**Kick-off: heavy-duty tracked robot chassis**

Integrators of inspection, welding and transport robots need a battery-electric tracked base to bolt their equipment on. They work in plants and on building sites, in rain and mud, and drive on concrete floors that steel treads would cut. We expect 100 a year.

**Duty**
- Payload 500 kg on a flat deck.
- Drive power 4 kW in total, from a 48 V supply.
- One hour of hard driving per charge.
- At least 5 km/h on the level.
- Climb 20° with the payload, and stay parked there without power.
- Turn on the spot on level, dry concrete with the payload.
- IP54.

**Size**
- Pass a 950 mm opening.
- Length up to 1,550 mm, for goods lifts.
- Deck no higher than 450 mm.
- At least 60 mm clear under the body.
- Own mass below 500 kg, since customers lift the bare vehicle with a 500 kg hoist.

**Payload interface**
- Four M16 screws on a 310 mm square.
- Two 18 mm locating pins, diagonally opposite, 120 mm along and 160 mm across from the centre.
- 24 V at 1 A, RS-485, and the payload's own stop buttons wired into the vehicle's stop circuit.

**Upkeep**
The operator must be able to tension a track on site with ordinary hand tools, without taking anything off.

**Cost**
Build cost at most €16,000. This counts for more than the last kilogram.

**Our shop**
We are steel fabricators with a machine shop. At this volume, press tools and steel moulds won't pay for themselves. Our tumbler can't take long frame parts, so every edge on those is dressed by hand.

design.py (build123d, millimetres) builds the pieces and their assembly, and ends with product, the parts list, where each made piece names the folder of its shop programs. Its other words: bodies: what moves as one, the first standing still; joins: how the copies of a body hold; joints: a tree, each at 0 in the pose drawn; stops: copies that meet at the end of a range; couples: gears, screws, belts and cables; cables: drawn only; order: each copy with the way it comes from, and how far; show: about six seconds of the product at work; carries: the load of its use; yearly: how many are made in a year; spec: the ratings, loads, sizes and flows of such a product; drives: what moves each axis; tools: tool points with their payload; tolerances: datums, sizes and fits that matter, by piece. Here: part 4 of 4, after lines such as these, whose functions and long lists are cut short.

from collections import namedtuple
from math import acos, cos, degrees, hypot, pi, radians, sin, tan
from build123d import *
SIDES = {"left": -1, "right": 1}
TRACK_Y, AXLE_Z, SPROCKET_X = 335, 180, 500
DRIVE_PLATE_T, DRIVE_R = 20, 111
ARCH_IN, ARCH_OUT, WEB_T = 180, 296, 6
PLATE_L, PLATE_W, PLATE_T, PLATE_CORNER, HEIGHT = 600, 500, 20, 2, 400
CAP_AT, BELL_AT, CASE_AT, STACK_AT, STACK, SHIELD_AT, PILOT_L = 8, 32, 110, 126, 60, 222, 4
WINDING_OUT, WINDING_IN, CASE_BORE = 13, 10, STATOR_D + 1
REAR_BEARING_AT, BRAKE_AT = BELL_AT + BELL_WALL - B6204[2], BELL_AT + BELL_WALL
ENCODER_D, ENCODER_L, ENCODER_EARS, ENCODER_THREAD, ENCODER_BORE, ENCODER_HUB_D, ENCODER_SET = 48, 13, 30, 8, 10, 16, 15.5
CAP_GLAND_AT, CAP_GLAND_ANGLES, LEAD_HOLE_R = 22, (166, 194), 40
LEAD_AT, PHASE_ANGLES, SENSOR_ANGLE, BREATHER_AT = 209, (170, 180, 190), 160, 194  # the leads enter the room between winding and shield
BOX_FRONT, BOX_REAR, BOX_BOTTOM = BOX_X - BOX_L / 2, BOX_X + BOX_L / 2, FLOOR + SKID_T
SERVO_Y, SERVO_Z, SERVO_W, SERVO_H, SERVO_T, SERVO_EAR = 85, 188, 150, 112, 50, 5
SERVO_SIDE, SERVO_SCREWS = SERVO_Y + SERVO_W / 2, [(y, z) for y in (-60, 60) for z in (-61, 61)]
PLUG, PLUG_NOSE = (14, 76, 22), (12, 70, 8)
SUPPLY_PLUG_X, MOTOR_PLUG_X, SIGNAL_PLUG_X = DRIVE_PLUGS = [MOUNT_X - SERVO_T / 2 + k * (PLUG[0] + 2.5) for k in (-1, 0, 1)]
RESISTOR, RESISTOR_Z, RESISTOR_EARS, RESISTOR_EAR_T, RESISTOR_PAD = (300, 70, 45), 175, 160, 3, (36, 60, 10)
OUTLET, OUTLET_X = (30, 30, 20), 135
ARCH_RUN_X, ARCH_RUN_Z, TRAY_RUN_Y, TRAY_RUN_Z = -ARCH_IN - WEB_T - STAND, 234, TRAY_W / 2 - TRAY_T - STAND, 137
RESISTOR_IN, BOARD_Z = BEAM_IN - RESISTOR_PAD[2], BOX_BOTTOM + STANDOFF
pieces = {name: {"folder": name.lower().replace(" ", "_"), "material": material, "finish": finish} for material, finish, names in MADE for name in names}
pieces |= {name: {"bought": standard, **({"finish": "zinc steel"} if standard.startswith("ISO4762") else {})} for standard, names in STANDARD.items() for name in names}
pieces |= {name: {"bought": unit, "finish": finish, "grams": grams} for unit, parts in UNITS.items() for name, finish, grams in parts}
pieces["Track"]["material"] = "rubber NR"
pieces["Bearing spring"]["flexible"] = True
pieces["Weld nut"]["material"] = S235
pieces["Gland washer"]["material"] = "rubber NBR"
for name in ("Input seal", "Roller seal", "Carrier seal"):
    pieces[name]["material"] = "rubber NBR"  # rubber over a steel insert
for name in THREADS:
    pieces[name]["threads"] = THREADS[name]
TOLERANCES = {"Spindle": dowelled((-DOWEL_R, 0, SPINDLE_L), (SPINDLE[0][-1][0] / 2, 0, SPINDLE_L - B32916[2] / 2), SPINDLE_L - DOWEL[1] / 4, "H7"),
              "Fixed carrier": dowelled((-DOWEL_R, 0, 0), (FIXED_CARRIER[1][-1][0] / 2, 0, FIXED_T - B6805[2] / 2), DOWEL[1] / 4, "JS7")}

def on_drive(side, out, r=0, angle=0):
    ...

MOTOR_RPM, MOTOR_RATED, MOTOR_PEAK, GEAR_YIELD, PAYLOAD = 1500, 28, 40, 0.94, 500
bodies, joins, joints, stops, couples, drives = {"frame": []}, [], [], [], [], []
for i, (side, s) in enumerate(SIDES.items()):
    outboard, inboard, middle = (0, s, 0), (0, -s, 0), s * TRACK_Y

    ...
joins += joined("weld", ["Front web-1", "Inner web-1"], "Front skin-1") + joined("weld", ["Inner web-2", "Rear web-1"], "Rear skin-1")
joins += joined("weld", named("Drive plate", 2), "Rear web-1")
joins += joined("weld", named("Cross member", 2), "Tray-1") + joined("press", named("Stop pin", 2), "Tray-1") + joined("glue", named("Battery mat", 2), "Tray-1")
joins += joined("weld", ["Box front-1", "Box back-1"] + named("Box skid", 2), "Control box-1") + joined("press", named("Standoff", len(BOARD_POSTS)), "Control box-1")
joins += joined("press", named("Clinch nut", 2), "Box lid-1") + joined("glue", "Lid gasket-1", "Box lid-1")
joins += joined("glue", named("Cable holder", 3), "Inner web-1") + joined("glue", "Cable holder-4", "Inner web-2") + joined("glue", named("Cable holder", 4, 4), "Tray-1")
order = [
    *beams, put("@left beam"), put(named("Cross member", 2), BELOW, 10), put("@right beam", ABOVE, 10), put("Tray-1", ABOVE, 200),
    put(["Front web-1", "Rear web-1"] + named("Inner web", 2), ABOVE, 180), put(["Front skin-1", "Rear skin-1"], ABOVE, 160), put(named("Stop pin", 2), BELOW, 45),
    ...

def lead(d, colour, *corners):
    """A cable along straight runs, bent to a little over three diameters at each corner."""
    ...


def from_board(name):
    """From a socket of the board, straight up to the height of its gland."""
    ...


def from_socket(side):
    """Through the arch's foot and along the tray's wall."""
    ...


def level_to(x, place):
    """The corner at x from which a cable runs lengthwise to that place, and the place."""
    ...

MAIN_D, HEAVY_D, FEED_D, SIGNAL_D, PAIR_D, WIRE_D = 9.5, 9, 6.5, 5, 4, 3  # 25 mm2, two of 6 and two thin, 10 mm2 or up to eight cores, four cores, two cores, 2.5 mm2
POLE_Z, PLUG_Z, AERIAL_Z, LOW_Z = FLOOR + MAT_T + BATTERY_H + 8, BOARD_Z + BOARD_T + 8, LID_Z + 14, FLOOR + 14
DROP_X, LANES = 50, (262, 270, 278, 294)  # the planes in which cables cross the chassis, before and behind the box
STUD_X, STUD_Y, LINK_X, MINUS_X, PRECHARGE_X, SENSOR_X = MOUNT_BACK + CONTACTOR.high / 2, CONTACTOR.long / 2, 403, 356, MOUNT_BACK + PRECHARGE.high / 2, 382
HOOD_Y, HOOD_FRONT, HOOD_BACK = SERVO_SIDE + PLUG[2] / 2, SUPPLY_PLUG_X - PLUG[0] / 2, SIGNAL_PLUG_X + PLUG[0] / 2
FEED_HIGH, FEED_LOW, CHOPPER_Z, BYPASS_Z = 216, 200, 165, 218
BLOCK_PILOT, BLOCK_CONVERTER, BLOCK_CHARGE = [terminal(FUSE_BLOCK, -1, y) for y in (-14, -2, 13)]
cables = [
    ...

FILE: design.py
    lead(FEED_D, "black", *from_socket(1), (BOX_FRONT, BLOCK_CHARGE[1], TRAY_RUN_Z), (ARCH_OUT - WEB_T, BLOCK_CHARGE[1], TRAY_RUN_Z), *level_to(ARCH_OUT - WEB_T, BLOCK_CHARGE)),
]
for side, s in SIDES.items():
    to_winding = lambda angle: [on_drive(s, at, r, angle) for at, r in ((LEAD_AT, 86), (STACK_AT + STACK + WINDING_OUT, 68))]
    for angle in PHASE_ANGLES:
        high = on_drive(s, LEAD_AT, DRIVE_R + 30, angle)[2]
        cables.append(lead(FEED_D, "orange", (MOTOR_PLUG_X, s * (SERVO_SIDE + PLUG[2]), high), (MOTOR_PLUG_X, s * LEAD_AT, high),
                           *[on_drive(s, LEAD_AT, DRIVE_R + 30, angle)] * (angle != 180), *to_winding(angle)))
    to_encoder, to_brake = [[(HOOD_BACK, s * (HOOD_Y + 4), AXLE_Z - s * way * 18), (SENSOR_X, s * (HOOD_Y + 4), AXLE_Z - s * way * 18),
                             *[on_drive(s, CAP_GLAND_AT, r, angle) for r in ((SPROCKET_X - SENSOR_X) / -cos(radians(angle)), inner)]]
                            for way, angle, inner in zip((1, -1), CAP_GLAND_ANGLES, (ENCODER_D / 2, LEAD_HOLE_R))]
    cables += [lead(FEED_D, "black", *to_encoder),
               lead(PAIR_D, "grey", *to_brake, on_drive(s, BRAKE_AT, LEAD_HOLE_R, CAP_GLAND_ANGLES[1])),
               lead(PAIR_D, "black", *[(SIGNAL_PLUG_X, s * (SERVO_SIDE + PLUG[2] + y), AXLE_Z - s * 22) for y in (0, 10)],
                    on_drive(s, LEAD_AT, DRIVE_R + 45, SENSOR_ANGLE), *to_winding(SENSOR_ANGLE)),
               lead(FEED_D, "grey", *from_board(side), (LANES[1], *from_board(side)[1][1:]), *level_to(LANES[1], (SIGNAL_PLUG_X, s * (HOOD_Y - 2), LOW_Z)),
                    (SIGNAL_PLUG_X, s * (HOOD_Y - 2), SERVO_Z - PLUG[1] / 2)),
               lead(HEAVY_D, "black", *level_to(LANES[2] + 5, (HOOD_FRONT, s * HOOD_Y, CHOPPER_Z))[::-1],
                    *level_to(BOX_REAR, (OUTLET_X + OUTLET[0] / 2, s * (RESISTOR_IN - RESISTOR[2] - OUTLET[2] / 2), RESISTOR_Z)))]

product = {
    "name": "Heavy-duty tracked robot chassis",
    "yearly": 100,
    "pieces": pieces,
    "bodies": bodies,
    "joins": joins,
    "joints": joints,
    "stops": stops,
    "couples": couples,
    "drives": drives,
    "tolerances": TOLERANCES,
    "tools": [{"on": "Payload plate-1", "at": (0, 0, HEIGHT), "payload_kg": PAYLOAD}],

    # 51.2 V, 120 Ah: two batteries in series through the isolator; 25 mm2 to the 125 A fuse, the contactor, the drives' fuses, the fuse block and the minus busbar; 95 A rated.
    #   Each servo drive: a 10 mm2 pair from its own 70 A fuse and the busbar to its supply plug, 48 A at its 2 kW.
    #   Each motor: three 10 mm2 leads from its drive's motor plug, 78 A rated, 111 A peak.
    #   Each braking resistor: 6 mm2 from its drive's chopper, 2.2 kW at 58 V and 1 kW for good; its thermal switch tells the drive. When the pack takes no charge,
    #     the controller holds what a drive gives back to these figures by the speed: 0.9 m/s down 20 degrees with the payload.
    #   The fuse block: 20 A for the right socket, which charges at 15 A through 2.5 mm2; 5 A for the converter; 2 A for the 220 ohm resistor that precharges the drives.
    #     The resistor's other lead goes to the contactor's load side, with the drives' fuses.
    #   The charger's plug bridges the socket's pilot to minus; a pair brings this from the fuse block to the board, which then keeps the contactor open and the brakes on.
    # 24 V, 6 A: the converter to the controller board. It feeds the drives' logic (0.15 A each), the radio receiver (0.1 A) and the payload (1 A), whatever the stop does.
    #   The stop has two channels, one in the plus and one in the minus of the contactor's coil (0.2 A) and of both brakes (1.25 A each). Each runs through the stop button, a relay
    #     of the receiver (the stop on the operator's radio, or a lost link) and the payload's socket (the payload's own buttons, or the bridging plug); the board watches both.
    #   On a stop the drives brake by their motors at once, and the coils discharge into 48 V clamps, so that the brakes are on in about 50 ms.
    #   Each drive: one cable with logic supply, stop signal, brake pair and CAN to its signal plug, which passes the brake's pair on to the motor.
    #   The payload's socket, in the plate's hole: 24 V, RS-485 and the two stop channels. The left socket takes 24 V from a towing lead straight to both brakes.
    # 5 V, 0.5 A: the board's regulator, for its processor. Each encoder (eight cores) and motor thermistor (a pair): a cable to its drive's signal plug, which feeds it 5 V.
    # The lugs and small plugs at the cables' ends are left out
    "cables": cables,
    "order": order,
    "show": [{"move": {"left sprocket": -540, "right sprocket": -540}, "seconds": 2.5},
             {"move": {"left sprocket": -900, "right sprocket": -180}, "seconds": 2},
             {"move": {"left sprocket": -540, "right sprocket": 180}, "seconds": 2}],
    "carries": [{"on": ["Payload plate-1"], "newtons": round(9.81 * PAYLOAD)}],
    "spec": {"size": [1368, 850, HEIGHT], "grams": 410000, "volts": 48, "watts": 4000, "ip": 54, "run_hours": 1},
}
